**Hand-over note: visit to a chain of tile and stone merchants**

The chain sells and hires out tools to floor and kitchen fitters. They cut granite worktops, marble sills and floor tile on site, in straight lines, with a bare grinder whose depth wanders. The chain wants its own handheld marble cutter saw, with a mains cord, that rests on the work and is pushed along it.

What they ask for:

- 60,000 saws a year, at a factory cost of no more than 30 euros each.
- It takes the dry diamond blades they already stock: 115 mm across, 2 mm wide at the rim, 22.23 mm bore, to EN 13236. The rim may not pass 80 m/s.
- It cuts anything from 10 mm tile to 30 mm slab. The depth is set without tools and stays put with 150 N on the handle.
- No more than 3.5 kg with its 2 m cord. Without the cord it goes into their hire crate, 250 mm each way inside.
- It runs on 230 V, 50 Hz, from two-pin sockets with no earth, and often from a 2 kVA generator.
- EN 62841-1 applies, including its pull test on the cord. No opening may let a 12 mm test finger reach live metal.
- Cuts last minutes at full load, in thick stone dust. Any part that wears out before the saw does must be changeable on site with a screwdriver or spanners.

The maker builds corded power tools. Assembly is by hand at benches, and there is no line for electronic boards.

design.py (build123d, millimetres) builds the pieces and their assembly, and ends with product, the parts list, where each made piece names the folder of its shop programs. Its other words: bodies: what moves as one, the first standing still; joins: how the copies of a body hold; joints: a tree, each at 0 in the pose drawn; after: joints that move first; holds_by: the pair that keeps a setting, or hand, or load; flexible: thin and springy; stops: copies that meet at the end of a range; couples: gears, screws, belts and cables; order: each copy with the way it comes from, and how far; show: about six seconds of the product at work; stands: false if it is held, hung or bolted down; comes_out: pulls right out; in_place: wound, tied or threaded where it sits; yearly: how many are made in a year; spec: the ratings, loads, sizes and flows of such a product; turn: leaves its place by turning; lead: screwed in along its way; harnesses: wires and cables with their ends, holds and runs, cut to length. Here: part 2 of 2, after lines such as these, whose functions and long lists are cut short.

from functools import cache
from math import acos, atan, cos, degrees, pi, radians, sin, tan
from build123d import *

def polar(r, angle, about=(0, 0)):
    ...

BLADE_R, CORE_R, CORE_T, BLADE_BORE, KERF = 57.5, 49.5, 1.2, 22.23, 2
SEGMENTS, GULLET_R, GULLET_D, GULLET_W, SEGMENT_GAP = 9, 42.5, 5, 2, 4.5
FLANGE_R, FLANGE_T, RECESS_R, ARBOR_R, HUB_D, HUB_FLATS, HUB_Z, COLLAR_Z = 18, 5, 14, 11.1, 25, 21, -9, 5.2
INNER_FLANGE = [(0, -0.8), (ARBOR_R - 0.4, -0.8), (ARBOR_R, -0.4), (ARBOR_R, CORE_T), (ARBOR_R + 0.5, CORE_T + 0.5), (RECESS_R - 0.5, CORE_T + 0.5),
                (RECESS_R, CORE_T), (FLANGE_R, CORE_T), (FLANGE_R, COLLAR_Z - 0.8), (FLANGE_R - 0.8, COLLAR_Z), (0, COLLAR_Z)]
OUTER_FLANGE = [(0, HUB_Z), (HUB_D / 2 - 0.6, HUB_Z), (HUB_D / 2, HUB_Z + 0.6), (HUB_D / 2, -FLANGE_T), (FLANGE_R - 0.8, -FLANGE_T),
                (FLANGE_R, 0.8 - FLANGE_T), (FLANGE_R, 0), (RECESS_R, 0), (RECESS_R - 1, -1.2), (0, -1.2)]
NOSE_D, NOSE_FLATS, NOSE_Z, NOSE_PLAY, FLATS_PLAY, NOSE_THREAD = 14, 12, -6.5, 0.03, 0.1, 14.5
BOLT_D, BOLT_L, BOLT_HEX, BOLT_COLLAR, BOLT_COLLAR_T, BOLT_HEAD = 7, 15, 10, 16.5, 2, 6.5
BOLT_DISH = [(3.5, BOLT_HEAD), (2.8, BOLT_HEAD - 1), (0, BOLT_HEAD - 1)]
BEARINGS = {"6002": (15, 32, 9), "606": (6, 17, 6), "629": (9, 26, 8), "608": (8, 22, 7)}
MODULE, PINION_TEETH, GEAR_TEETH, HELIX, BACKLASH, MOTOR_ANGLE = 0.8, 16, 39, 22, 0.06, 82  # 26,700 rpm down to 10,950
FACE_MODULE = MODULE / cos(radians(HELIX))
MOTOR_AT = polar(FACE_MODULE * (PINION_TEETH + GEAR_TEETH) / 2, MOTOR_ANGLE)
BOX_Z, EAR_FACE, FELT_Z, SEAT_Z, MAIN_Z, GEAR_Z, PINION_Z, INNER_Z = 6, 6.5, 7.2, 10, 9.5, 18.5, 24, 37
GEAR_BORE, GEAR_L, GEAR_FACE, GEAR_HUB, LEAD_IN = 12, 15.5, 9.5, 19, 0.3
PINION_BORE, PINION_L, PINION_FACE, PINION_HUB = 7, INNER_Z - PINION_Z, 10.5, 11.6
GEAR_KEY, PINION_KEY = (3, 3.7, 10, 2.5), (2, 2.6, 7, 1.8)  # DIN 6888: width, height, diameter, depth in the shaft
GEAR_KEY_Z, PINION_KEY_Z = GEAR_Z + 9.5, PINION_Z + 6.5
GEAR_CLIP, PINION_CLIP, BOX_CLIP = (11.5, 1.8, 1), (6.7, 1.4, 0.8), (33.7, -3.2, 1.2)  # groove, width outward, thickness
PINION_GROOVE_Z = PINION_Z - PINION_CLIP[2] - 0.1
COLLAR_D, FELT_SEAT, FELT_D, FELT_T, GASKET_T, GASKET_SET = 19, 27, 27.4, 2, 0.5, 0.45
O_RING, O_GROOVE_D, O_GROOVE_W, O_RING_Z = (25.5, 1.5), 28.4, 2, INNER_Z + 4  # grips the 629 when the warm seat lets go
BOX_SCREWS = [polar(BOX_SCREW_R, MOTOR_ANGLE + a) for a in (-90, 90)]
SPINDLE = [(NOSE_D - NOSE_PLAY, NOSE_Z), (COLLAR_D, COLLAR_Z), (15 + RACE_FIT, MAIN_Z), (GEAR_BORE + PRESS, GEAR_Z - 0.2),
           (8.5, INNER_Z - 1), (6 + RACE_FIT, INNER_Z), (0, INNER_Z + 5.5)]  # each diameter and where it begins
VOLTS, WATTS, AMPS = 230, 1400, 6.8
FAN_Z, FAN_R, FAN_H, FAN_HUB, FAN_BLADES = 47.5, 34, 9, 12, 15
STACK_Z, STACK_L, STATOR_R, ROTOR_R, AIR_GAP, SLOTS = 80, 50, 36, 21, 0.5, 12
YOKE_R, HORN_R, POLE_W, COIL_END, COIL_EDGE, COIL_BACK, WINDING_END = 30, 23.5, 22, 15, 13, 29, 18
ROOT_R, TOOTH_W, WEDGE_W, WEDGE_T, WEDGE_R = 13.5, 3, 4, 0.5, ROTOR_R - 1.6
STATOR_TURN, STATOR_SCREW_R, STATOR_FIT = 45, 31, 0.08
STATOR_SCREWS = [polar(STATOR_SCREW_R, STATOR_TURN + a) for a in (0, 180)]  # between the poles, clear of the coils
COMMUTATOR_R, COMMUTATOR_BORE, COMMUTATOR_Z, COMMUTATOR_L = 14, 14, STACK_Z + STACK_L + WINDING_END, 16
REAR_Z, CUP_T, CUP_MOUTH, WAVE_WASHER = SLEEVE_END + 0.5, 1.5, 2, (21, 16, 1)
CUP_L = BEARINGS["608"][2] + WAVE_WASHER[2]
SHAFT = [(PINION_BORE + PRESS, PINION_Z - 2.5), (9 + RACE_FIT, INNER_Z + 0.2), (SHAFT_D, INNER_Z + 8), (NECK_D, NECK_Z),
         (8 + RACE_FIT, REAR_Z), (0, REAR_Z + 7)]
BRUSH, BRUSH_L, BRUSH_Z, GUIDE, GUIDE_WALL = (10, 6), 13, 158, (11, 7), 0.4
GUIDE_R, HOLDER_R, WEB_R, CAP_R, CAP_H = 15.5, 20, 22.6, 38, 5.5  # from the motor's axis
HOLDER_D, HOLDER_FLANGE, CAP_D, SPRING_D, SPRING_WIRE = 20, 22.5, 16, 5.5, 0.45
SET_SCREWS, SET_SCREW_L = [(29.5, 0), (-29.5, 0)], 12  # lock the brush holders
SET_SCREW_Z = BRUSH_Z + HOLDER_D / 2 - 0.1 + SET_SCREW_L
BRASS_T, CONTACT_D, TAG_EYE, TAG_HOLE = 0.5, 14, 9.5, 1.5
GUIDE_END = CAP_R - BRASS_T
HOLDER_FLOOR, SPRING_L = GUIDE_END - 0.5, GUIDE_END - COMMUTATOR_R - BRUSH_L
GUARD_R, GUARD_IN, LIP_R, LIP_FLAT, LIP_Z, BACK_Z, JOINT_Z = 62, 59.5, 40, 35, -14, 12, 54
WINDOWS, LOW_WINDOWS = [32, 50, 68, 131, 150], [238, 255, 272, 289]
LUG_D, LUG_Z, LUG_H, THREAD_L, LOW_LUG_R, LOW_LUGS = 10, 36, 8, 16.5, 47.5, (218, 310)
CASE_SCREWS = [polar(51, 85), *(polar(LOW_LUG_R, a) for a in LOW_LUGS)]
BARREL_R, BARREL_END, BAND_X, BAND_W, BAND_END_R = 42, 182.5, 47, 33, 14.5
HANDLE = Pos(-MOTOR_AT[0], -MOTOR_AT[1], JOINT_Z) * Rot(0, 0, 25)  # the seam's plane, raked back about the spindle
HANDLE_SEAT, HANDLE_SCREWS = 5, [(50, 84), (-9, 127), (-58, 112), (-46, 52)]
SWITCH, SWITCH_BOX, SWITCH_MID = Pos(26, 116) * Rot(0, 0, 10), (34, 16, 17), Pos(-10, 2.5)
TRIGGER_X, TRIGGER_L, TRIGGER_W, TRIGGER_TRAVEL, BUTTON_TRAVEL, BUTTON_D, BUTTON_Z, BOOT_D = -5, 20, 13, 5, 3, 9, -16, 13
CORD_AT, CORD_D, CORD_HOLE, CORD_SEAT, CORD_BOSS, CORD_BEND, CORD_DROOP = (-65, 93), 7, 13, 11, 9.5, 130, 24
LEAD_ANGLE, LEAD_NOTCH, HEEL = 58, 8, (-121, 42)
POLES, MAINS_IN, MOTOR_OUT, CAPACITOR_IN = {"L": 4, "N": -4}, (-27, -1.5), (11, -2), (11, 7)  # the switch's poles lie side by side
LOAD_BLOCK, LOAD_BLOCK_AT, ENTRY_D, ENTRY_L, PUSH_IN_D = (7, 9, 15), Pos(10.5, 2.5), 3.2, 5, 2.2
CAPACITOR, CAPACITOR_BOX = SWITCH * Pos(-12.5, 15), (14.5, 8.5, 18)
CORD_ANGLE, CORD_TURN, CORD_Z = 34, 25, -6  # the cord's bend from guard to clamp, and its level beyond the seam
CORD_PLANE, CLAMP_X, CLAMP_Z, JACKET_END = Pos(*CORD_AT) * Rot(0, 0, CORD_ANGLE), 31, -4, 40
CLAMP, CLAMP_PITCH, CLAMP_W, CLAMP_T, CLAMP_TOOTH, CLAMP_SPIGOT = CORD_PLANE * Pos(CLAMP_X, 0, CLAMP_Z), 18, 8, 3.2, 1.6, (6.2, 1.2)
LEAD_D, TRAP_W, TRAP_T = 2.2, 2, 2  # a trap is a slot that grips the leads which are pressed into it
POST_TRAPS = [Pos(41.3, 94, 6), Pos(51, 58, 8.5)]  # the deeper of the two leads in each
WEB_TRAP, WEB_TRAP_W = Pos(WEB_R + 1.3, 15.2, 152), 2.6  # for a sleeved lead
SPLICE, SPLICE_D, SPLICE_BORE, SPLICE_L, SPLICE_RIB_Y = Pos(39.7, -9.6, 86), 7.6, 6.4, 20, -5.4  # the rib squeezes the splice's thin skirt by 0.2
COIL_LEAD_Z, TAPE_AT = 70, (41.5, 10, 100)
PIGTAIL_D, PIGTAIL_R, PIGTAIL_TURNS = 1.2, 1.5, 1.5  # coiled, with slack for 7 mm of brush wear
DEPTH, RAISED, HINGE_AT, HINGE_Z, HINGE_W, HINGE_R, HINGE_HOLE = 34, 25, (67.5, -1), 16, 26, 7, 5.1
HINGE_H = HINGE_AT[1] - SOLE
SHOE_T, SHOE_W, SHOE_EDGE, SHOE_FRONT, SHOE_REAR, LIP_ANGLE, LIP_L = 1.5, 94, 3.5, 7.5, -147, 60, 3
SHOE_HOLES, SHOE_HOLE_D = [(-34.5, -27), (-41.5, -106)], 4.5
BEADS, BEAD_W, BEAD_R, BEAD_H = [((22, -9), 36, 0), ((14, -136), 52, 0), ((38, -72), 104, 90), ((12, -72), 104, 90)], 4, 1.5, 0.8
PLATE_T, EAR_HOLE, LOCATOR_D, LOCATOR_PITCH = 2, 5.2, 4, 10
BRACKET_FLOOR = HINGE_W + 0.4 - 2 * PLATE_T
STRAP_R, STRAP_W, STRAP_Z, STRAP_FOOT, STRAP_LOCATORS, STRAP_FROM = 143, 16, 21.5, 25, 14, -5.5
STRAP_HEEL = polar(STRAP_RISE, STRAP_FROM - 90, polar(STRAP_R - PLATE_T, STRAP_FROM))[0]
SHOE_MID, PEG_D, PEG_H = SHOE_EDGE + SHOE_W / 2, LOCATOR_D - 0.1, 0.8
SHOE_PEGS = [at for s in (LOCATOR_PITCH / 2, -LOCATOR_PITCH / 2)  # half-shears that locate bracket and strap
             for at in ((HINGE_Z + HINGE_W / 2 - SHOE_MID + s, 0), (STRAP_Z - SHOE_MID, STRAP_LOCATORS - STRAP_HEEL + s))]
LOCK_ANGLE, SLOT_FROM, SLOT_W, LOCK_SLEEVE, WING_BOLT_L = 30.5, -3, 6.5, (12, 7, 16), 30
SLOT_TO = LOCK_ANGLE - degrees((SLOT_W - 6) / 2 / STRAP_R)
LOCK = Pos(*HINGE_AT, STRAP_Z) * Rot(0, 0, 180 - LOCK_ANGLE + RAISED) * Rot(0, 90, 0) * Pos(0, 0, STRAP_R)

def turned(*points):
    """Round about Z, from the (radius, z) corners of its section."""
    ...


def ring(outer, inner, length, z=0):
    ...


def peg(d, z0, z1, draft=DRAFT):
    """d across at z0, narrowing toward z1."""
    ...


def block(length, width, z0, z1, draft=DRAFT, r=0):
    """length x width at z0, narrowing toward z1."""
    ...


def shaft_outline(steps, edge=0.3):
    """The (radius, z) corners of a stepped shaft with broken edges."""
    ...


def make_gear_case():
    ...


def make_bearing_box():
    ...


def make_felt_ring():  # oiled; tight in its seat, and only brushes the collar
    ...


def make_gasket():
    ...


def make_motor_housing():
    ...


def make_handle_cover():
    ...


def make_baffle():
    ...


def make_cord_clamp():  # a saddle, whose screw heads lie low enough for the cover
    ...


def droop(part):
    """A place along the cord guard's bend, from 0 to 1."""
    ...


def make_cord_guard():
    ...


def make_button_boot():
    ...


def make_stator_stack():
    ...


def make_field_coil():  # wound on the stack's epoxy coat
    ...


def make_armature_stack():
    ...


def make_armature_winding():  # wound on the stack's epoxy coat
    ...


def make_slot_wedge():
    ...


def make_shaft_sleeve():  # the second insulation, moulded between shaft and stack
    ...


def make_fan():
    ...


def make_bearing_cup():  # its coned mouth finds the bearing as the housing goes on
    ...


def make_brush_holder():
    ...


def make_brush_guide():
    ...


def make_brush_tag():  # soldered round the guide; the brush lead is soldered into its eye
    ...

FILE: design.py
def make_contact_plate():  # ends the brush's pigtail; the cap clamps it on the guide
    return peg(CONTACT_D, 0, BRASS_T, 0)


def make_brush_spring():
    return ring(SPRING_D, SPRING_D - 2 * SPRING_WIRE, SPRING_L)


def make_brush_cap():
    with BuildPart() as p:
        add(peg(CAP_D, 0, CAP_H - 0.5, 0))  # M16 x 1
        chamfer(p.edges().sort_by(Axis.Z)[-1], 0.5)
        add(block(11, 1.8, CAP_H, CAP_H - 2.5, 3), mode=Mode.SUBTRACT)
    return p.part


# Drive

def key_place(key, d, z):
    """The centre of a Woodruff key's arc, on the +X side of a shaft."""
    return Pos(d / 2 - key[3] + key[2] / 2, 0, z) * Rot(90, 0, 0)


def keyed_shaft(steps, key, d, key_z, circlip, groove_z):
    with BuildPart() as p:
        add(turned(*shaft_outline(steps)))
        add(ring(d + 1, circlip[0], circlip[2] + 0.1, groove_z), mode=Mode.SUBTRACT)  # DIN 471 groove
        with Locations(key_place(key, d, key_z)):
            Cylinder(key[2] / 2, key[0], mode=Mode.SUBTRACT)
    return p.part


def make_armature_shaft():  # knurled under fan and sleeve, drawn plain
    return keyed_shaft(SHAFT, PINION_KEY, PINION_BORE, PINION_KEY_Z, PINION_CLIP, PINION_GROOVE_Z)


def double_d():
    with BuildSketch() as s:
        Circle(NOSE_D / 2)
        Rectangle(NOSE_FLATS, 20, mode=Mode.INTERSECT)
    return s.sketch


def make_spindle():
    with BuildPart() as p:
        add(keyed_shaft(SPINDLE, GEAR_KEY, GEAR_BORE, GEAR_KEY_Z, GEAR_CLIP, GEAR_Z + GEAR_L))
        with BuildSketch(Plane.XY.offset(NOSE_Z)):
            Circle(NOSE_D)
            Rectangle(NOSE_FLATS - FLATS_PLAY, 40, mode=Mode.SUBTRACT)
        extrude(amount=COLLAR_Z - NOSE_Z, mode=Mode.SUBTRACT)
        add(peg(BOLT_D, NOSE_Z, NOSE_Z + NOSE_THREAD, 0), mode=Mode.SUBTRACT)  # M7 x 1, left-hand
        add(peg(BOLT_D - 1, NOSE_Z, NOSE_Z + NOSE_THREAD + 2, 0), mode=Mode.SUBTRACT)
    return p.part


def toothed(teeth):
    """The section of a 20 degree helical involute wheel with a tooth on +X."""
    pitch, pressure = FACE_MODULE * teeth / 2, atan(tan(radians(20)) / cos(radians(HELIX)))
    base, root, tip = pitch * cos(pressure), pitch - 1.25 * MODULE, pitch + MODULE
    involute = lambda r: tan(acos(base / r)) - acos(base / r)
    half = lambda r: degrees((pi * FACE_MODULE / 2 - BACKLASH) / (2 * pitch) + involute(pitch) - involute(max(r, base)))
    radii = [root + (tip - root) * k / 5 for k in range(6)]
    with BuildSketch() as s:
        with BuildLine():
            for a in (360 * k / teeth for k in range(teeth)):
                rise = Spline(*(polar(r, a - half(r)) for r in radii))
                fall = Spline(*(polar(r, a + half(r)) for r in radii[::-1]))
                RadiusArc(rise @ 1, fall @ 0, -tip)
                RadiusArc(fall @ 1, polar(root, a + 360 / teeth - half(root)), -root)
        make_face()
    return s.sketch


def helix_lead(teeth):
    return pi * FACE_MODULE * teeth / tan(radians(HELIX))


def wheel(teeth, hand, face, face_z, hub, length, bore, key):
    twist = hand * 360 * face / helix_lead(teeth)
    section = Pos(Z=face_z) * Rot(0, 0, -twist / 2) * toothed(teeth).face()
    with BuildPart() as p:
        add(Solid.extrude_linear_with_rotation(section, (0, 0, face_z), (0, 0, face), twist))
        add(peg(hub, 0, length, 0))
        Hole(bore / 2)
        add(peg(bore + 2 * LEAD_IN, *((0, 1) if face_z else (length, length - 1)), 45), mode=Mode.SUBTRACT)  # at the hub, which goes on first
        Box(keyway(bore, key), key[0], 2 * length, align=(Align.MIN, Align.CENTER, Align.CENTER), mode=Mode.SUBTRACT)
    return p.part


def keyway(bore, key):
    return bore / 2 + key[1] - key[3] + 0.2


def make_gear():
    return wheel(GEAR_TEETH, -1, GEAR_FACE, GEAR_L - GEAR_FACE, GEAR_HUB, GEAR_L, GEAR_BORE, GEAR_KEY)


def make_pinion():  # right-hand, so that its thrust seats the front bearing
    return wheel(PINION_TEETH, 1, PINION_FACE, 0, PINION_HUB, PINION_L, PINION_BORE, PINION_KEY)


# Blade and its clamp

def flange(outline):
    with BuildPart() as p:
        add(turned(*outline))
        extrude(double_d(), 12, both=True, mode=Mode.SUBTRACT)
    return p.part


def make_inner_flange():  # its boss is the EN 13236 arbor for a 22.23 mm bore
    return flange(INNER_FLANGE)


def make_outer_flange():
    with BuildPart() as p:
        add(flange(OUTER_FLANGE))
        with BuildSketch(Plane.XY.offset(HUB_Z)):
            Circle(HUB_D)
            Rectangle(60, HUB_FLATS, mode=Mode.SUBTRACT)
        extrude(amount=-HUB_Z - FLANGE_T, mode=Mode.SUBTRACT)
    return p.part


def make_blade_bolt():  # M7 x 1, left-hand
    with BuildPart() as p:
        add(turned(*shaft_outline([(BOLT_D, -BOLT_L), (BOLT_COLLAR, 0), (0, BOLT_COLLAR_T)])))
        with BuildSketch():
            RegularPolygon(BOLT_HEX / 2, 6, major_radius=False)
        extrude(amount=BOLT_HEAD)
        add(turned((0, BOLT_HEAD), *BOLT_DISH), mode=Mode.SUBTRACT)
    return p.part


# Shoe and depth lock

def sheet(path, thickness, width):
    """A strip across X whose inner face follows the path."""
    with BuildPart() as p:
        with BuildSketch(Plane.YZ):
            with BuildLine():
                add(path)
                offset(amount=thickness, side=Side.RIGHT)
            make_face()
        extrude(amount=width / 2, both=True)
    return p.part


def channel(start, end, t, angle, leg):
    """A floor from start to end, turned up at both ends with a radius of one thickness."""
    with BuildLine() as path:
        left, right = JernArc((start, t), (-1, 0), t, -angle, mode=Mode.PRIVATE), JernArc((end, t), (1, 0), t, angle, mode=Mode.PRIVATE)
        Line(left @ 1 + left % 1 * leg, left @ 1)
        RadiusArc(left @ 1, left @ 0, -t)
        Line(left @ 0, right @ 0)
        add(right)
        Line(right @ 1, right @ 1 + right % 1 * leg)
    return path.line


def round_end(r):
    """What is cut away to round the end of a strip that runs along +Y."""
    with BuildPart() as p:
        Box(3 * r, 2 * r, 80, align=(Align.CENTER, Align.MIN, Align.CENTER))
        Cylinder(r, 80, mode=Mode.SUBTRACT)
    return p.part


def make_shoe():
    with BuildPart() as p:
        add(sheet(channel(SHOE_REAR, SHOE_FRONT, SHOE_T, LIP_ANGLE, LIP_L), SHOE_T, SHOE_W))
        for at, length, angle in BEADS:
            for z, mode in ((SHOE_T, Mode.ADD), (0, Mode.SUBTRACT)):
                add(Pos(*at) * Rot(0, 0, angle) * block(length + 2 * BEAD_H, BEAD_W + 2 * BEAD_H, z, z + BEAD_H, 45, BEAD_R + BEAD_H), mode=mode)
        with Locations(*SHOE_PEGS):
            add(peg(PEG_D, SHOE_T, SHOE_T + PEG_H, 0))
            add(peg(PEG_D, 0, PEG_H, 0), mode=Mode.SUBTRACT)
        with Locations(*SHOE_HOLES):
            Hole(SHOE_HOLE_D / 2)
    return p.part


def make_hinge_bracket():
    with BuildPart() as p:
        add(sheet(channel(-BRACKET_FLOOR / 2, BRACKET_FLOOR / 2, PLATE_T, 90, HINGE_H + HINGE_R), PLATE_T, 2 * HINGE_R))
        with Locations(Pos(0, 0, HINGE_H - SHOE_T) * Rot(90, 0, 0)):
            add(round_end(HINGE_R), mode=Mode.SUBTRACT)
            Hole(EAR_HOLE / 2)
        with GridLocations(0, LOCATOR_PITCH, 1, 2):
            Hole(LOCATOR_D / 2)
    return p.part


def make_depth_strap():
    """Drawn about the hinge, with Y to the rear."""
    floor = SHOE_T + PLATE_T - HINGE_H
    along = lambda angle: Rot(angle, 0, 0) * Pos(0, STRAP_R, 0) * Rot(90, 0, 0)
    with BuildLine() as path:
        foot = Line((STRAP_HEEL - STRAP_FOOT, floor), (STRAP_HEEL, floor))
        bend = JernArc(foot @ 1, (1, 0), PLATE_T, 90 + STRAP_FROM)
        Line(bend @ 1, polar(STRAP_R, STRAP_FROM))
        CenterArc((0, 0), STRAP_R, STRAP_FROM, SLOT_TO + 4 - STRAP_FROM)
    with BuildPart() as p:
        add(sheet(path.line, PLATE_T, STRAP_W))
        add(along(SLOT_TO) * round_end(STRAP_W / 2), mode=Mode.SUBTRACT)
        with BuildSketch(Rot(SLOT_FROM, 0, 0) * Pos(0, STRAP_R)):
            Rectangle(SLOT_W, 8)
        revolve(axis=Axis.X, revolution_arc=SLOT_TO - SLOT_FROM, mode=Mode.SUBTRACT)
        with Locations(along(SLOT_FROM), along(SLOT_TO)):
            Cylinder(SLOT_W / 2, 8, mode=Mode.SUBTRACT)
        with Locations((0, STRAP_HEEL - STRAP_LOCATORS, floor)), GridLocations(0, LOCATOR_PITCH, 1, 2):
            Cylinder(LOCATOR_D / 2, 8, mode=Mode.SUBTRACT)
    return p.part


def make_lock_sleeve():
    return ring(*LOCK_SLEEVE)


# Bought parts

def make_blade_core():
    with BuildPart() as p:
        with BuildSketch():
            Circle(CORE_R)
            Circle(BLADE_BORE / 2, mode=Mode.SUBTRACT)
            with PolarLocations(GULLET_R, SEGMENTS):
                Circle(GULLET_D / 2, mode=Mode.SUBTRACT)
                Rectangle(10, GULLET_W, align=(Align.MIN, Align.CENTER), mode=Mode.SUBTRACT)
        extrude(amount=CORE_T)
    return p.part


def make_segment():
    with BuildPart() as p:
        with BuildSketch(Rot(0, 0, SEGMENT_GAP / 2) * Plane.XZ.location), Locations(((BLADE_R + CORE_R) / 2, CORE_T / 2)):
            Rectangle(BLADE_R - CORE_R, KERF)
        revolve(axis=Axis.Z, revolution_arc=360 / SEGMENTS - SEGMENT_GAP)
    return p.part


def make_race(number, inner):  # balls and seals left out
    bore, outside, width = BEARINGS[number]
    shoulder = bore + 0.32 * (outside - bore)
    return ring(shoulder, bore, width) if inner else ring(outside, shoulder + 0.6, width)


def make_screw(d, length, tapping=False):
    head, height, tip, point = 0.95 * d, 0.74 * d, (0.1 if tapping else 0.38) * d, (0.8 if tapping else 0.12) * d
    with BuildPart() as p:
        add(turned((0, -length), (tip, -length), (d / 2, point - length), (d / 2, 0), (head, 0), (head, height), (0, height)))
        fillet(p.edges().sort_by(Axis.Z)[-1], 0.42 * d)
        with PolarLocations(0, 2, 0, 180):
            add(block(d, 0.3 * d, height, height / 2, 12), mode=Mode.SUBTRACT)
    return p.part


def make_set_screw():
    with BuildPart() as p:
        add(turned(*shaft_outline([(4, -SET_SCREW_L), (0, 0)], 0.6)))
        with BuildSketch():
            RegularPolygon(1, 6, major_radius=False)
        extrude(amount=-2.5, mode=Mode.SUBTRACT)
    return p.part


def make_lock_nut():
    with BuildPart() as p:
        with BuildSketch():
            RegularPolygon(4, 6, major_radius=False)
        extrude(amount=4.7)
        add(peg(7.5, 4.7, 6.2, 20))
        Hole(2.5)
    return p.part


def make_wing_bolt():
    with BuildPart() as p:
        with BuildSketch(Plane.YZ) as wing:
            Polygon((3, 1), (15, 9), (11.5, 14), (2, 6), align=None)
            fillet(wing.vertices().sort_by(Axis.X)[2:], 2)
            mirror(about=Plane.YZ)
        extrude(amount=1.25, both=True)
        add(peg(12.7, 0, 7, 10))
        add(turned(*shaft_outline([(6, -WING_BOLT_L), (0, 1)], 0.6)))
    return p.part


def make_key(key):
    width, height, d, _ = key
    with BuildPart() as p:
        Cylinder(d / 2, width)
        split(bisect_by=Plane.YZ.offset(height - d / 2), keep=Keep.BOTTOM)
    return p.part


def make_circlip(groove, width, thickness):  # without its lugs
    with BuildPart() as p:
        (inner, inner_x), (outer, outer_x) = sorted([(groove, 0), (groove + 1.5 * width, -width / 4)])
        add(Pos(outer_x, 0) * peg(outer, 0, thickness, 0))
        add(Pos(inner_x, 0) * peg(inner, 0, thickness, 0), mode=Mode.SUBTRACT)
        Box(groove, groove / 5, 4, align=(Align.MIN, Align.CENTER, Align.CENTER), mode=Mode.SUBTRACT)
    return p.part


def make_commutator():
    with BuildPart() as p:
        add(ring(2 * COMMUTATOR_R, COMMUTATOR_BORE, COMMUTATOR_L))
        with PolarLocations(COMMUTATOR_R, 2 * SLOTS):
            Box(2, 0.5, 2 * COMMUTATOR_L, mode=Mode.SUBTRACT)
    return p.part


def make_brush():
    with BuildPart() as p:
        Box(*BRUSH, COMMUTATOR_R + BRUSH_L, align=(Align.CENTER, Align.CENTER, Align.MIN))
        Cylinder(COMMUTATOR_R, 20, rotation=(0, 90, 0), mode=Mode.SUBTRACT)
    return p.part


def make_brush_pigtail():  # the brush's own bare copper braid, inside its spring, with the solder at its end
    with BuildPart() as p:
        with BuildLine():
            path = Helix(SPRING_L / PIGTAIL_TURNS, SPRING_L + 2, PIGTAIL_R, (0, 0, -1))
        with BuildSketch(Plane(path @ 0, z_dir=path % 0)):
            Circle(PIGTAIL_D / 2)
        sweep(path=path, is_frenet=True)
        add(peg(SPRING_D, 0, SPRING_L - 0.4, 0), mode=Mode.INTERSECT)
        add(peg(SPRING_D - 1.1, SPRING_L - 0.6, SPRING_L, 0))
    return p.part


def make_switch():
    with BuildPart() as p:
        with Locations(SWITCH_MID):
            Box(*SWITCH_BOX)
        with Locations((TRIGGER_X, TRIGGER_TRAVEL - 8)):
            Box(TRIGGER_L + 0.3, 20, TRIGGER_W + 0.3, mode=Mode.SUBTRACT)
        add(peg(BUTTON_D - 1, -8, BUTTON_Z + BUTTON_TRAVEL, 0))
        add(peg(3.7, 0, BUTTON_Z, 0), mode=Mode.SUBTRACT)
        with Locations(LOAD_BLOCK_AT):  # terminals
            Box(*LOAD_BLOCK)
        for z in POLES.values():
            add(Plane((*CAPACITOR_IN, z), z_dir=(0, -1, 0)) * peg(PUSH_IN_D, 0, 3, 0), mode=Mode.SUBTRACT)
            for at, inward, height in ((MAINS_IN, (1, 0, 0), SWITCH_BOX[2]), (MOTOR_OUT, (0, 1, 0), LOAD_BLOCK[2])):
                entry = Plane((*at, 0), (0, 0, z), inward).location
                add(entry * Pos(abs(z), 0) * peg(ENTRY_D, 0, ENTRY_L, 0), mode=Mode.SUBTRACT)
                with Locations(entry * Pos(height / 2, 0, 3) * Rot(0, -90, 0)):  # its screw, sunk in the side
                    add([peg(4.8, 0, 0.6, 0), block(4, 0.8, 0, 1.3, 0)], mode=Mode.SUBTRACT)
    return p.part


def make_lead_splice():
    r, bore, skirt = SPLICE_D / 2, SPLICE_BORE / 2, SPLICE_L / 2
    return turned((bore, 0), (r, 0), (r - 0.12, skirt - 1), (2.4, skirt + 1.5), (2.4, SPLICE_L), (0, SPLICE_L), (0, skirt), (bore - 1, skirt), (bore - 0.12, skirt - 1.5))


def make_trigger():
    front, back = TRIGGER_X + TRIGGER_L / 2, TRIGGER_X - TRIGGER_L / 2
    with BuildPart() as p:
        with BuildSketch() as s:
            Polygon((front, 2), (back, 2), (back, -26), (front, -21), align=None)
            fillet(s.vertices().sort_by(Axis.Y)[:2], 4.5)
        extrude(amount=TRIGGER_W / 2, both=True)
        fillet(p.edges().filter_by(Plane.XY), 1.2)
        with Locations((0, -TRIGGER_TRAVEL)):  # the lock pin drops in here at full pull
            add(peg(4.5, -2.5, -TRIGGER_W, 0), mode=Mode.SUBTRACT)
    return p.part


def make_lock_button():
    with BuildPart() as p:
        add(peg(BUTTON_D, BUTTON_Z, BUTTON_Z - 8, 0))
        fillet(p.edges().sort_by(Axis.Z)[0], 1.5)
        add(peg(3.5, BUTTON_Z, -TRIGGER_W / 2 - 0.4, 0))
    return p.part


def make_plug():  # CEE 7/17
    with BuildPart() as p:
        add(turned((0, 0), (6, 0), (8, 14), (18, 24), (18, 42), (0, 42)))
        with GridLocations(19, 0, 2, 1):
            add(peg(4.8, 42, 61, 0))
    return p.part


# Places in the product
BLADE_SIDE, MOTOR_SIDE, UP = [1, 0, 0], [-1, 0, 0], [0, 0, 1]
SAW = Plane((0, 0, BLADE_R), (0, -1, 0), tuple(MOTOR_SIDE)).location * Rot(0, 0, -RAISED)
MOTOR, HINGE, ARBOR, FLIP = SAW * Pos(*MOTOR_AT), SAW * Pos(*HINGE_AT), SAW * Rot(0, 0, MOTOR_ANGLE - 6.5 * 360 / GEAR_TEETH), Rot(180, 0, 0)
ROTOR, STATOR, SEAM = MOTOR * Rot(0, 0, MOTOR_ANGLE), MOTOR * Pos(Z=STACK_Z) * Rot(0, 0, STATOR_TURN), MOTOR * HANDLE
SIDES = [MOTOR * Rot(0, 0, a) for a in (0, 180)]
BRUSHES = [side * Pos(Z=BRUSH_Z) * Rot(0, 90, 0) for side in SIDES]
CORD, PLUG = SEAM * Pos(*CORD_AT, CORD_SEAT), Pos(-190, 120, 18) * Rot(0, 90, 0)
PIVOT, EAR_Z = Pos(HINGE.position) * Rot(0, 0, 180), HINGE_Z + HINGE_W / 2 - BRACKET_FLOOR / 2 - 2 * PLATE_T

if __name__ == "__main__":
    washer = ring(10, 5.3, 1)
    assembly = Compound(children=[
        SAW * make_gear_case(),  # Gear case-1
        MOTOR * make_motor_housing(),  # Motor housing-1
        MOTOR * make_handle_cover(),  # Handle cover-1
        *[SEAM * Pos(*at, HANDLE_SEAT) * make_screw(4.2, 16, True) for at in HANDLE_SCREWS],  # Handle screw
        *[MOTOR * Pos(*at, JOINT_Z + LUG_H) * washer for at in CASE_SCREWS],  # Washer
        *[MOTOR * Pos(*at, JOINT_Z + LUG_H + 1) * ring(9.2, 5.1, 1.2) for at in CASE_SCREWS],  # Lock washer
        *[MOTOR * Pos(*at, JOINT_Z + LUG_H + 2.2) * make_screw(5, 25) for at in CASE_SCREWS],  # Case screw
        SEAM * SWITCH * make_switch(),  # Switch-1
        SEAM * SWITCH * make_trigger(),  # Trigger-1
        SEAM * SWITCH * make_lock_button(),  # Lock button-1
        SEAM * SWITCH * Pos(Z=-SWITCH_BOX[2] / 2) * make_button_boot(),  # Button boot-1
        SEAM * CAPACITOR * Box(*CAPACITOR_BOX),  # Capacitor-1
        SEAM * CLAMP * make_cord_clamp(),  # Cord clamp-1
        *[SEAM * CLAMP * Pos(0, side * CLAMP_PITCH / 2, -CLAMP_T) * FLIP * make_screw(3.5, 13, True) for side in (1, -1)],  # Clamp screw
        CORD * make_cord_guard(),  # Cord guard-1
        PLUG * make_plug(),  # Plug-1
        STATOR * make_stator_stack(),  # Stator stack-1
        *[STATOR * Rot(0, 0, a) * make_field_coil() for a in (180, 0)],  # Field coil
        *[MOTOR * Pos(*at, STACK_Z) * FLIP * make_screw(4.2, 65, True) for at in STATOR_SCREWS],  # Stator screw
        MOTOR * Pos(Z=JOINT_Z) * make_baffle(),  # Baffle-1
        *[place * make_brush_holder() for place in BRUSHES],  # Brush holder
        *[MOTOR * Pos(*at, SET_SCREW_Z) * make_set_screw() for at in SET_SCREWS],  # Set screw
        *[place * make_brush_guide() for place in BRUSHES],  # Brush guide
        *[place * Pos(Z=HOLDER_R - BRASS_T) * make_brush_tag() for place in BRUSHES],  # Brush tag
        *[side * SPLICE * make_lead_splice() for side in SIDES],  # Lead splice
        *[place * make_brush() for place in BRUSHES],  # Carbon brush
        *[place * Pos(Z=GUIDE_END - SPRING_L) * make_brush_pigtail() for place in BRUSHES],  # Brush pigtail
        *[place * Pos(Z=GUIDE_END - SPRING_L) * make_brush_spring() for place in BRUSHES],  # Brush spring
        *[place * Pos(Z=GUIDE_END) * make_contact_plate() for place in BRUSHES],  # Contact plate
        *[place * Pos(Z=CAP_R) * make_brush_cap() for place in BRUSHES],  # Brush cap
        MOTOR * Pos(Z=REAR_Z) * make_bearing_cup(),  # Bearing cup-1
        MOTOR * Pos(Z=REAR_Z + CUP_L) * FLIP * ring(*WAVE_WASHER),  # Wave washer-1
        MOTOR * Pos(Z=O_RING_Z) * Torus(sum(O_RING) / 2, O_RING[1] / 2),  # Bearing O-ring-1
        ROTOR * make_armature_shaft(),  # Armature shaft-1
        ROTOR * make_shaft_sleeve(),  # Shaft sleeve-1
        ROTOR * Pos(Z=STACK_Z) * make_armature_stack(),  # Armature stack-1
        ROTOR * Pos(Z=STACK_Z) * make_armature_winding(),  # Armature winding-1
        *[ROTOR * place * Pos(Z=STACK_Z + STACK_L / 2) * Rot(0, 90, 0) * make_slot_wedge() for place in PolarLocations(WEDGE_R, SLOTS, 180 / SLOTS)],  # Slot wedge
        ROTOR * Pos(Z=COMMUTATOR_Z) * make_commutator(),  # Commutator-1
        ROTOR * Pos(Z=FAN_Z) * make_fan(),  # Fan-1
        ROTOR * Pos(Z=REAR_Z) * make_race("608", True),  # Rear bearing inner-1
        ROTOR * Pos(Z=REAR_Z) * make_race("608", False),  # Rear bearing outer-1
        ROTOR * Pos(Z=INNER_Z) * make_race("629", True),  # Front bearing inner-1
        ROTOR * Pos(Z=INNER_Z) * make_race("629", False),  # Front bearing outer-1
        ROTOR * key_place(PINION_KEY, PINION_BORE, PINION_KEY_Z) * make_key(PINION_KEY),  # Pinion key-1
        ROTOR * Pos(Z=PINION_Z) * make_pinion(),  # Pinion-1
        ROTOR * Pos(Z=PINION_Z - PINION_CLIP[2]) * make_circlip(*PINION_CLIP),  # Pinion circlip-1
        ARBOR * make_spindle(),  # Spindle-1
        ARBOR * Pos(Z=MAIN_Z) * make_race("6002", True),  # Main bearing inner-1
        ARBOR * Pos(Z=MAIN_Z) * make_race("6002", False),  # Main bearing outer-1
        ARBOR * Pos(Z=INNER_Z) * make_race("606", True),  # Tail bearing inner-1
        ARBOR * Pos(Z=INNER_Z) * make_race("606", False),  # Tail bearing outer-1
        ARBOR * key_place(GEAR_KEY, GEAR_BORE, GEAR_KEY_Z) * make_key(GEAR_KEY),  # Gear key-1
        ARBOR * Pos(Z=GEAR_Z) * make_gear(),  # Gear-1
        ARBOR * Pos(Z=GEAR_Z + GEAR_L) * make_circlip(*GEAR_CLIP),  # Gear circlip-1
        SAW * make_bearing_box(),  # Bearing box-1
        SAW * Pos(Z=FELT_Z) * make_felt_ring(),  # Felt ring-1
        SAW * Pos(Z=GEAR_Z) * make_circlip(*BOX_CLIP),  # Box circlip-1
        SAW * Pos(Z=SEAT_Z - (GASKET_T + GASKET_SET) / 2) * make_gasket(),  # Gasket-1
        *[SAW * Pos(*at, EAR_FACE) * FLIP * make_screw(5, 16) for at in BOX_SCREWS],  # Box screw
        ARBOR * make_inner_flange(),  # Inner flange-1
        SAW * make_blade_core(),  # Blade core-1
        *[SAW * Rot(0, 0, 360 * k / SEGMENTS) * make_segment() for k in range(SEGMENTS)],  # Diamond segment
        ARBOR * make_outer_flange(),  # Outer flange-1
        ARBOR * Pos(Z=HUB_Z) * FLIP * make_blade_bolt(),  # Blade bolt-1
        PIVOT * Pos(SHOE_MID, 0, -HINGE_H) * make_shoe(),  # Shoe-1
        PIVOT * Pos(HINGE_Z + HINGE_W / 2, 0, SHOE_T - HINGE_H) * Rot(0, 0, 90) * make_hinge_bracket(),  # Hinge bracket-1
        PIVOT * Pos(STRAP_Z, 0, 0) * Rot(0, 0, 180) * make_depth_strap(),  # Depth strap-1
        HINGE * Pos(Z=EAR_Z - 1) * washer,  # Washer-4
        HINGE * Pos(Z=EAR_Z - 1) * FLIP * make_screw(5, 40),  # Hinge screw-1
        HINGE * Pos(Z=2 * HINGE_Z + HINGE_W - EAR_Z) * make_lock_nut(),  # Hinge nut-1
        SAW * LOCK * Pos(Z=PLATE_T) * make_lock_sleeve(),  # Lock sleeve-1
        SAW * LOCK * Pos(Z=PLATE_T + LOCK_SLEEVE[2]) * Rot(0, 0, -20) * make_wing_bolt(),  # Wing bolt-1
    ])


def spot(place, *at):
    return list((place * Pos(*at or (0, 0, 0))).position)


def way(place, *along):
    return list(Vector(spot(place, *along)) - place.position)


def led(place, *points):
    return [spot(place, *at) for at in points]


def wire_end(on, by, place, at, out, **words):
    return {"on": on, "by": by, "at": spot(place, *at), "along" if by == "splice" else "out": way(place, *out), **words}


def hold(by, place, at, along, **words):
    return {"by": by, "at": spot(place, *at), "along": way(place, *along), **words}


def copies(name, count):
    return [f"{name}-{k + 1}" for k in range(count)]


def put(names, side, travel):
    return {"put": [names] if isinstance(names, str) else names, "from": side, "travel": travel}


def races(name):
    return [f"{name} bearing inner-1", f"{name} bearing outer-1"]


BLUE, ALLOY, NYLON = "#35506a plastic", "#d6d6d8 paint", "PA6-GF30 V0"
SWITCH_UNIT = "two-pole trigger switch 250 V 10 A with pillar terminals, push-in capacitor terminals, lock-on button and return springs"
BRUSH_UNIT = "carbon brush 6 x 10 x 13 with 0.75 mm2 pigtail"
BLADE_UNIT = "dry-cutting diamond blade EN 13236 115 x 2 x 22.23, 80 m/s: segments sintered onto a hardened, tensioned core"
BLADE = ["Blade core-1", *copies("Diamond segment", SEGMENTS)]
MADE = {
    "Gear case": ("aluminium A380", ALLOY), "Bearing box": ("aluminium A380", "aluminium"),
    "Motor housing": (NYLON, BLUE), "Handle cover": (NYLON, BLUE), "Baffle": (NYLON, "black plastic"),
    "Fan": (NYLON, "black plastic"), "Cord clamp": (NYLON, "black plastic"),
    "Cord guard": ("rubber CR", "black rubber"), "Button boot": ("rubber EPDM", "#d42a3c rubber"), "Bearing cup": ("rubber NBR", "black rubber"),
    "Stator stack": ("electrical steel M400-50A", "steel"), "Armature stack": ("electrical steel M400-50A", "steel"),
    "Field coil": ("copper winding", "copper"), "Armature winding": ("copper winding", "copper"),
    "Shaft sleeve": ("BMC", "white plastic"), "Slot wedge": ("vulcanised fibre", "card"), "Brush holder": ("bakelite", "black plastic"),
    "Brush cap": ("bakelite", "black plastic"), "Brush guide": ("brass C260", "brass"), "Brush spring": ("stainless steel 304", "steel"),
    "Brush tag": ("brass C260", "brass"), "Contact plate": ("brass C260", "brass"),
    "Armature shaft": ("alloy steel 42CrMo4", "steel"), "Spindle": ("alloy steel 42CrMo4", "steel"),
    "Pinion": ("case-hardening steel 16MnCr5", "steel"), "Gear": ("case-hardening steel 16MnCr5", "steel"),
    "Felt ring": ("felt", "felt"), "Gasket": ("card", "card"),
    "Inner flange": ("cold-heading steel C10C", "blackened steel"), "Outer flange": ("cold-heading steel C10C", "blackened steel"),
    "Blade bolt": ("bolt steel 23MnB4", "blackened steel"),
    "Shoe": ("steel DC01", "zinc steel"), "Hinge bracket": ("steel DC01", "zinc steel"),
    "Depth strap": ("steel DC01", "zinc steel"), "Lock sleeve": ("mild steel S235", "zinc steel"),
}
THREADS = {  # male, diameter, pitch (negative: it forms its own mate), from, to
    "Spindle": (False, BOLT_D, 1, NOSE_Z, NOSE_Z + NOSE_THREAD), "Blade bolt": (True, BOLT_D, 1, -1.5, -BOLT_L),
    "Brush holder": (False, CAP_D, 1, CAP_R + CAP_H, HOLDER_FLOOR), "Brush cap": (True, CAP_D, 1, 0, CAP_H - 1),
    "Wing bolt": (True, 6, 1, 0, -WING_BOLT_L), "Box screw": (True, 5, 0.8, 0, -16), "Set screw": (True, 4, -0.7, 0, -SET_SCREW_L),
}


def threads(name):
    return [{"male": male, "d": d, "pitch": pitch, "left": d == BOLT_D, "from": [0, 0, z0], "to": [0, 0, z1]}
            for piece, (male, d, pitch, z0, z1) in THREADS.items() if piece == name]


# The circuit: plug, switch, field coil 1, brush 1, armature, brush 2, field coil 2, switch, plug. Class II, so there is no earth.
LEAD = "0.75 mm2 silicone"  # 300/500 V, 180 C
TERMINALS, NOTCH = SEAM * SWITCH, MOTOR * Rot(0, 0, LEAD_ANGLE) * Pos(BARREL_R - 1, 0, JOINT_Z + 8.5)


def mains_cord():
    """Bought with its plug and ferrules; threaded through its guard, screwed to the switch, then pulled back and clamped by its jacket."""
    plane, colours = SEAM * CORD_PLANE, {"L": "brown", "N": "blue"}
    bend = led(plane * Pos(CORD_TURN, 0, CORD_Z + CORD_TURN) * Rot(90, 0, 0), *(polar(CORD_TURN, a) for a in range(180, 271, 15)))
    return {
        "name": "Mains cord", "after": "Cord guard-1",
        "ends": {"plug": wire_end("Plug-1", "mould", PLUG, (0, 0, 0), (0, 0, -1), after="Plug-1"),
                 "jacket": hold("strip", plane, (JACKET_END, 0, CORD_Z), (1, 0, 0)),
                 **{f"switch {n}": wire_end("Switch-1", "ferrule", TERMINALS, (*MAINS_IN, z), (-1, 0, 0)) for n, z in POLES.items()}},
        "holds": {**{f"guard {name}": hold("Cord guard-1", CORD * droop(part), (0, 0, 0), (0, 0, 1), after="Cord clamp-1") for name, part in (("tip", 0.95), ("middle", 0.5))},
                  "clamp": hold("Cord clamp-1", plane, (CLAMP_X, 0, CORD_Z), (1, 0, 0), after="Cord clamp-1")},
        "runs": [["plug", 460, [-270, 112, 60], [-340, 70, 95], [-315, 28, 70], [-250, 45, 55], [-185, 60, 80], "guard tip"],  # 2 m of cord, drawn short
                 ["guard tip", 24.5, "guard middle", 74, spot(CORD * droop(0)), *bend, "clamp", JACKET_END - CLAMP_X, "jacket"],
                 *(["jacket", 32, f"switch {n}"] for n in POLES)],
        "cables": [{"kind": "2x1.0 rubber mains cable H05RN-F", "d": CORD_D, "from": "plug", "to": "jacket", "amps": AMPS}],
        "wires": [[n, f"jacket.{n}", f"switch {n}.1", f"1.0 mm2 {colours[n]}", AMPS] for n in POLES]}

def stator_leads():
    """Crimped to the winding wire and laced to the coils before varnishing: the starts go to the switch, the finishes to the splices."""
    ends, holds, runs, wires = {}, {}, [], []
    for k, n, turn, start, reach, colour in ((1, "L", -1, 10, 18, "black"), (2, "N", 1, 105, 20, "white")):
        coil, side, level = f"Field coil-{k}", SIDES[k - 1], (1 - k) * (LEAD_D + 0.1)
        ends[f"switch {n}"] = wire_end("Switch-1", "ferrule", TERMINALS, (*MOTOR_OUT, POLES[n]), (0, -1, 0))
        ends[f"start {k}"] = wire_end(coil, "lead", MOTOR * Rot(0, 0, start), (YOKE_R, 0, COIL_LEAD_Z), (0.6, -0.8 * turn, 0))
        ends[f"finish {k}"] = wire_end(coil, "lead", side * Rot(0, 0, -58), (YOKE_R, 0, COIL_LEAD_Z), (0.6, 0.8, 0))
        ends[f"splice {k}"] = wire_end(f"Lead splice-{k}", "splice", side * SPLICE, (0, -1.5, 7), (0, 0, -1))
        holds |= {f"{name} trap {n}": hold("Motor housing-1", SEAM * place, (0, 0, level), (0, 1, 0), after="Switch-1") for name, place in zip(("upper", "lower"), POST_TRAPS)}
        runs += [[f"start {k}", 51, *led(NOTCH, (-11, 17 * turn, 3), (-6, 7 * turn, 0), (0, 1.5 * turn, 0)), f"lower trap {n}",
                  40, spot(SEAM, 41.4, 82, 6.5 + level), f"upper trap {n}", reach, f"switch {n}"],
                 [f"finish {k}", 55, *led(side, (27, -21, 67), (33, -14, 67), (38.5, -11, 73)), f"splice {k}"]]
        wires += [[f"{n} switched", f"start {k}.1", f"switch {n}.1", f"{LEAD} {colour}", AMPS], [f"Brush {k}", f"finish {k}.1", f"splice {k}.1", f"{LEAD} red", AMPS]]
    return {"name": "Stator leads", "after": "@stator", "ends": ends, "holds": holds, "runs": runs, "wires": wires}


def brush_lead(k):
    """Soldered to its tag on the bench, in a glass-fibre sleeve against grit; its loop lets the splice be crimped outside the barrel."""
    side = SIDES[k - 1]
    return {
        "name": f"Brush lead {k}", "after": "Set screw-1",
        "ends": {"tag": wire_end(f"Brush tag-{k}", "solder", side, (HOLDER_R - BRASS_T - LEAD_D / 2, TAG_EYE, BRUSH_Z), (0, *polar(1, -30)), after=f"Brush tag-{k}"),
                 "splice": wire_end(f"Lead splice-{k}", "splice", side * SPLICE, (0, 1.2, 7), (0, 0, -1))},
        "holds": {"trap": hold("Motor housing-1", side * WEB_TRAP * Pos(Z=-2.3) * Rot(0, 40, 0), (0, 0, 0), (1, 0, 0)), "tape": hold("tape", side, TAPE_AT, (0, 0, -1), on="Motor housing-1")},
        "runs": [["tag", 11.6, "trap"],
                 {"via": ["trap", 58, *led(side, (32, 13.5, 143), (39.5, 10, 132)), "tape", 78, *led(side, (41.5, 10, 74), (41.5, 1, 64), (40.5, -7.5, 74)), "splice"], "cover": "white sleeve"}],
        "wires": [[f"Brush {k}", "tag.1", "splice.1", f"{LEAD} red", AMPS]]}


def capacitor_leads():
    """On the motor's side of the switch, so that the windings discharge it."""
    return {
        "name": "Capacitor leads", "after": "Capacitor-1",
        "ends": {**{f"capacitor {n}": wire_end("Capacitor-1", "lead", SEAM * CAPACITOR, (CAPACITOR_BOX[0] / 2, 0, z), (1, 0, 0)) for n, z in POLES.items()},
                 **{f"switch {n}": wire_end("Switch-1", "spring", TERMINALS, (*CAPACITOR_IN, z), (0, 1, 0)) for n, z in POLES.items()}},
        "runs": [[f"capacitor {n}", 21, f"switch {n}"] for n in POLES],
        "wires": [[f"{n} switched", f"capacitor {n}.1", f"switch {n}.1", "0.5 mm2 silicone yellow", 0.02] for n in POLES]}


product = {
    "name": "Handheld marble cutter, 115 mm",
    "yearly": 60000,
    "pieces": {
        **{name: {"folder": name.lower().replace(" ", "_"), "material": material, "finish": finish, "threads": threads(name)}
           for name, (material, finish) in MADE.items()},
        **{f"{name} bearing {race}": {"bought": f"sealed ball bearing {number}-2RSL", "finish": "steel"}
           for name, number in zip(("Main", "Tail", "Front", "Rear"), BEARINGS) for race in ("inner", "outer")},
        "Handle screw": {"bought": "TAPPING 4.2x16"}, "Clamp screw": {"bought": "TAPPING 3.5x13"}, "Stator screw": {"bought": "TAPPING 4.2x65"},
        "Case screw": {"bought": "ISO7045 M5x25"}, "Hinge screw": {"bought": "ISO7045 M5x40"},
        "Box screw": {"bought": "pan screw ISO 7045 M5x16 with DIN 267-28 locking patch", "finish": "zinc steel", "threads": threads("Box screw")},
        "Set screw": {"bought": "cup-point set screw ISO 4029 M4x12", "finish": "blackened steel", "threads": threads("Set screw")},
        "Lock washer": {"bought": "spring lock washer DIN 127 B5", "finish": "zinc steel"},
        "Washer": {"bought": "ISO7089 M5"}, "Hinge nut": {"bought": "ISO7040 M5"},
        "Wing bolt": {"bought": "wing screw M6x30, American form", "finish": "blackened steel", "material": "steel", "threads": threads("Wing bolt")},
        "Gear key": {"bought": "Woodruff key DIN 6888 3 x 3.7", "finish": "steel"},
        "Pinion key": {"bought": "Woodruff key DIN 6888 2 x 2.6", "finish": "steel"},
        "Gear circlip": {"bought": "circlip DIN 471 12 x 1", "finish": "blackened steel", "flexible": True},
        "Pinion circlip": {"bought": "circlip DIN 471 7 x 0.8", "finish": "blackened steel", "flexible": True},
        "Box circlip": {"bought": "circlip DIN 472 32 x 1.2", "finish": "blackened steel", "flexible": True},
        "Bearing O-ring": {"bought": "ORING 25.5x1.5"},
        "Wave washer": {"bought": "wave spring washer 16 x 21 x 0.25 for a 608, 1.7 free, 40 N at 1.0", "finish": "blackened steel", "grams": 0.3},
        "Lead splice": {"bought": "insulated closed-end crimp splice CE-2, 1 to 2.5 mm2, 300 V, 150 C", "finish": "white plastic", "grams": 0.6},
        "Blade core": {"bought": BLADE_UNIT, "finish": "#c8202a paint", "material": "spring steel"},
        "Diamond segment": {"bought": BLADE_UNIT, "finish": "#dcc6be paint", "material": "bronze"},
        "Commutator": {"bought": "moulded commutator, 24 bars, 28 x 14 x 16", "finish": "copper", "material": "copper", "grams": 35},
        "Carbon brush": {"bought": BRUSH_UNIT, "finish": "black plastic", "material": "graphite"},
        "Brush pigtail": {"bought": BRUSH_UNIT, "finish": "copper", "material": "copper"},
        "Switch": {"bought": SWITCH_UNIT, "finish": "black plastic", "grams": 20},
        "Trigger": {"bought": SWITCH_UNIT, "finish": "#d42a3c plastic", "grams": 4},
        "Lock button": {"bought": SWITCH_UNIT, "finish": "#d42a3c plastic", "grams": 1},
        "Capacitor": {"bought": "suppression capacitor X2 0.22 uF 275 V, 18 x 14.5 x 8.5, with two insulated leads", "finish": "yellow plastic", "grams": 4},
        "Plug": {"bought": "mains plug CEE 7/17 250 V 16 A, class II, on 2 m of H05RN-F 2 x 1.0", "finish": "black plastic", "grams": 45},
    },
    "bodies": {
        "saw": ["Gear case-1"],  # also the lock sleeve, which rides on its bolt, and the brushes, which slide as they wear
        "shoe": ["Shoe-1", "Hinge bracket-1", "Depth strap-1", "Washer-4", "Hinge screw-1", "Hinge nut-1"],
        "wing bolt": ["Wing bolt-1"], "trigger": ["Trigger-1"], "button": ["Lock button-1"],
        "armature": ["Armature shaft-1", "Shaft sleeve-1", "Armature stack-1", "Armature winding-1", "Commutator-1", "Fan-1",
                     "Rear bearing inner-1", "Front bearing inner-1", "Pinion key-1", "Pinion-1", "Pinion circlip-1", *copies("Slot wedge", SLOTS)],
        "spindle": ["Spindle-1", "Main bearing inner-1", "Tail bearing inner-1", "Gear key-1", "Gear-1", "Gear circlip-1",
                    "Inner flange-1", *BLADE, "Outer flange-1", "Blade bolt-1"],
    },
    "joins": [
        *[[name, "Armature shaft-1", "press"] for name in ("Fan-1", "Rear bearing inner-1", "Front bearing inner-1", "Pinion-1")],
        *[[name, "Shaft sleeve-1", "overmould"] for name in ("Armature shaft-1", "Armature stack-1")],
        ["Commutator-1", "Shaft sleeve-1", "press"],
        *[[name, "Spindle-1", "press"] for name in ("Main bearing inner-1", "Tail bearing inner-1", "Gear-1")],
        *[[name, "Stator stack-1", "glue"] for name in copies("Field coil", 2)],  # wound on and varnished
        *[["Armature winding-1", name, "glue"] for name in ("Armature stack-1", "Shaft sleeve-1", "Commutator-1")],  # resin, and fused to the bars
        *[[name, "Armature winding-1", "glue"] for name in copies("Slot wedge", SLOTS)],  # by the winding's resin
        *[[f"Brush guide-{k}", f"Brush {name}-{k}", how] for k in (1, 2) for name, how in (("holder", "overmould"), ("tag", "solder"))],
        *[[f"Brush pigtail-{k}", f"Contact plate-{k}", "solder"] for k in (1, 2)],
        *[[name, "Motor housing-1", "press"] for name in copies("Lead splice", 2)],  # wedged between the channel's side and its rib
        *[[name, "Motor housing-1", "press"] for name in ("Cord guard-1", "Bearing cup-1", "Stator stack-1")],
        *[[name, "Shoe-1", "weld"] for name in ("Hinge bracket-1", "Depth strap-1")],  # spot welds, not seams
        *[["Bearing O-ring-1", name, "press"] for name in ("Front bearing outer-1", "Gear case-1")], ["Felt ring-1", "Bearing box-1", "press"],
        ["Button boot-1", "Handle cover-1", "press"], ["Box circlip-1", "Bearing box-1", "snap"],
        ["Gear circlip-1", "Spindle-1", "snap"], ["Pinion circlip-1", "Armature shaft-1", "snap"],
    ],
    "joints": [
        {"name": "lock", "type": "screw", "on": "saw", "moves": "wing bolt", "at": spot(SAW * LOCK), "axis": way(SAW * LOCK, 0, 0, 1), "pitch": 1,
         "range": [0, 360 * (WING_BOLT_L - LOCK_SLEEVE[2] - PLATE_T + 1)], "comes_out": True},
        {"name": "depth", "type": "hinge", "on": "saw", "moves": "shoe", "at": spot(HINGE, 0, 0, HINGE_Z + HINGE_W / 2), "axis": BLADE_SIDE,
         "range": [0, RAISED], "after": {"lock": 180}, "holds_by": ["Lock sleeve-1", "Depth strap-1"]},
        {"name": "trigger", "type": "slide", "on": "saw", "moves": "trigger", "at": spot(SEAM * SWITCH, TRIGGER_X, 0, 0),
         "axis": way(SEAM * SWITCH, 0, 1, 0), "range": [0, TRIGGER_TRAVEL]},
        {"name": "button", "type": "slide", "on": "saw", "moves": "button", "at": spot(SEAM * SWITCH, 0, 0, -10), "axis": MOTOR_SIDE,
         "range": [0, BUTTON_TRAVEL], "after": {"trigger": TRIGGER_TRAVEL}},
        {"name": "motor", "type": "hinge", "on": "saw", "moves": "armature", "at": spot(MOTOR, 0, 0, INNER_Z), "axis": MOTOR_SIDE},
        {"name": "blade", "type": "hinge", "on": "saw", "moves": "spindle", "at": spot(SAW, 0, 0, MAIN_Z), "axis": MOTOR_SIDE},
    ],
    "stops": [
        {"joint": "depth", "at": 0, "between": ["Depth strap-1", "Wing bolt-1"]},
        {"joint": "depth", "at": RAISED, "between": ["Shoe-1", "Gear case-1"]},
        {"joint": "lock", "at": 0, "between": ["Wing bolt-1", "Lock sleeve-1"]},
        {"joint": "trigger", "at": TRIGGER_TRAVEL, "between": ["Trigger-1", "Switch-1"]},
        {"joint": "button", "at": BUTTON_TRAVEL, "between": ["Lock button-1", "Switch-1"]},
    ],
    "couples": [{"follows": "blade", "drive": "motor", "ratio": -PINION_TEETH / GEAR_TEETH, "between": ["Gear-1", "Pinion-1"]}],
    "harnesses": [*map(brush_lead, (1, 2)), stator_leads(), mains_cord(), capacitor_leads()],
    "order": [
        {"group": "armature", "steps": [  # the sleeve is moulded between shaft and stack, and the commutator skimmed after winding
            {"put": ["Armature shaft-1"]}, put("Shaft sleeve-1", MOTOR_SIDE, 125), put("Armature stack-1", MOTOR_SIDE, 105),
            put("Commutator-1", MOTOR_SIDE, 35), {"put": ["Armature winding-1"], "in_place": "wound"},
            put(copies("Slot wedge", SLOTS), BLADE_SIDE, 70), put("Fan-1", BLADE_SIDE, 45),
            put(races("Rear"), MOTOR_SIDE, 12), put(races("Front"), BLADE_SIDE, 30), put("Pinion key-1", way(ROTOR, 1, 0, 0), 40),
            put("Pinion-1", BLADE_SIDE, 20), put("Pinion circlip-1", BLADE_SIDE, 6)]},
        {"group": "spindle unit", "steps": [
            {"put": ["Bearing box-1"]}, put("Felt ring-1", MOTOR_SIDE, 20), put(races("Main"), MOTOR_SIDE, 16), put("Box circlip-1", MOTOR_SIDE, 6),
            put("Spindle-1", BLADE_SIDE, 42), put("Gear key-1", way(ARBOR, 1, 0, 0), 35), put("Gear-1", MOTOR_SIDE, 28),
            put("Gear circlip-1", MOTOR_SIDE, 12), put(races("Tail"), MOTOR_SIDE, 10), put("Gasket-1", MOTOR_SIDE, 38)]},
        {"group": "stator", "steps": [{"put": ["Stator stack-1"]}, {"put": copies("Field coil", 2), "in_place": "wound"}]},
        # Each holder is moulded round its guide, not slid over it
        *[{"group": f"holder {k}", "steps": [{"put": [f"Brush guide-{k}"]}, put(f"Brush holder-{k}", way(place, 0, 0, 1), 32),
                                             put(f"Brush tag-{k}", way(place, 0, 0, -1), 8)]} for k, place in enumerate(BRUSHES, 1)],
        *[{"group": f"brush {k}", "steps": [{"put": [f"Carbon brush-{k}", f"Brush pigtail-{k}"]},
                                            *(put(f"{name}-{k}", way(place, 0, 0, 1), 15) for name in ("Brush spring", "Contact plate"))]} for k, place in enumerate(BRUSHES, 1)],
        {"group": "housing", "steps": [
            {"put": ["Motor housing-1"]}, put("Bearing cup-1", BLADE_SIDE, 130),
            *[{"put": [f"@holder {k}"], "path": [way(place, 0, 0, -29), [130, 0, 0]]} for k, place in enumerate(BRUSHES, 1)],
            put(copies("Set screw", 2), MOTOR_SIDE, 20),
            put("@stator", BLADE_SIDE, 95), put(copies("Stator screw", 2), BLADE_SIDE, 95), put(copies("Lead splice", 2), BLADE_SIDE, 60),
            put("Baffle-1", BLADE_SIDE, 12), put("Wave washer-1", BLADE_SIDE, 130),
            {"put": ["Cord guard-1"], "in_place": "threaded"}, put(["Switch-1", "Trigger-1", "Lock button-1"], BLADE_SIDE, 15), put("Capacitor-1", BLADE_SIDE, 15),
            put("Cord clamp-1", BLADE_SIDE, 10), put(copies("Clamp screw", 2), BLADE_SIDE, 20),
            put("Handle cover-1", BLADE_SIDE, 30), put(copies("Handle screw", 4), MOTOR_SIDE, 35), put("Button boot-1", BLADE_SIDE, 20)]},
        {"group": "shoe", "steps": [{"put": ["Shoe-1"]}, put("Hinge bracket-1", UP, 10), put("Depth strap-1", UP, 10)]},
        {"put": ["Gear case-1"]}, put("Bearing O-ring-1", MOTOR_SIDE, 20),
        put("@spindle unit", BLADE_SIDE, 60), put(copies("Box screw", 2), BLADE_SIDE, 40),  # with 8 g of grease
        {**put("@armature", MOTOR_SIDE, 40), "lead": helix_lead(PINION_TEETH), "at": spot(MOTOR)}, put("@housing", MOTOR_SIDE, 150),
        put(copies("Washer", 3), MOTOR_SIDE, 125), put(copies("Lock washer", 3), MOTOR_SIDE, 125), put(copies("Case screw", 3), MOTOR_SIDE, 140),
        *[put(name, way(place, 0, 0, 1), 40) for k, place in enumerate(BRUSHES, 1) for name in (f"@brush {k}", f"Brush cap-{k}")],
        {"put": ["@shoe"], "turn": {"at": spot(HINGE), "axis": MOTOR_SIDE, "angle": 12}, "path": [[0, -8, -12], [0, 0, -90]]},
        put("Washer-4", BLADE_SIDE, 30), put("Hinge screw-1", BLADE_SIDE, 70),
        {"put": ["Hinge nut-1"], "path": [[-10, 0, 0], [0, -30, 0]]},
        put("Lock sleeve-1", way(SAW * LOCK, 0, 0, 1), 30), put("Wing bolt-1", way(SAW * LOCK, 0, 0, 1), 40),
        put("Inner flange-1", BLADE_SIDE, 25), {"put": BLADE, "path": [[8.5, 0, 0], way(SAW, 0, -120, 0)]},
        put("Outer flange-1", BLADE_SIDE, 20), put("Blade bolt-1", BLADE_SIDE, 25), put("Plug-1", UP, 40),
    ],
    "show": [
        {"move": {"lock": 180}, "seconds": 0.6}, {"move": {"depth": RAISED}, "seconds": 1.2}, {"move": {"lock": 0}, "seconds": 0.6},
        {"move": {"trigger": TRIGGER_TRAVEL}, "seconds": 0.4}, {"move": {"button": BUTTON_TRAVEL}, "seconds": 0.3},
        {"move": {"motor": -2880}, "seconds": 3, "steady": True},
    ],
    "stands": False,  # held in the hand
    "spec": {
        "volts": VOLTS, "watts": WATTS, "grams": 3000,
        "mates": [["Inner flange-1", "saw arbor 22.23"], ["Spindle-1", "shaft seat 6002"], ["Bearing box-1", "housing seat 6002"]],
        "flows": [{"of": "air", "in": spot(MOTOR, 3, -20, BARREL_END - 2), "out": spot(MOTOR, *polar(BARREL_R - 1, LOW_WINDOWS[1]), FAN_Z)}],
        "loads": [{"joint": "blade", "newton_metres": 4.7}, {"on": "Motor housing-1", "newtons": 150, "way": [0, 0, -1], "at": spot(SEAM, -10, 137, 2)}],
    },
}
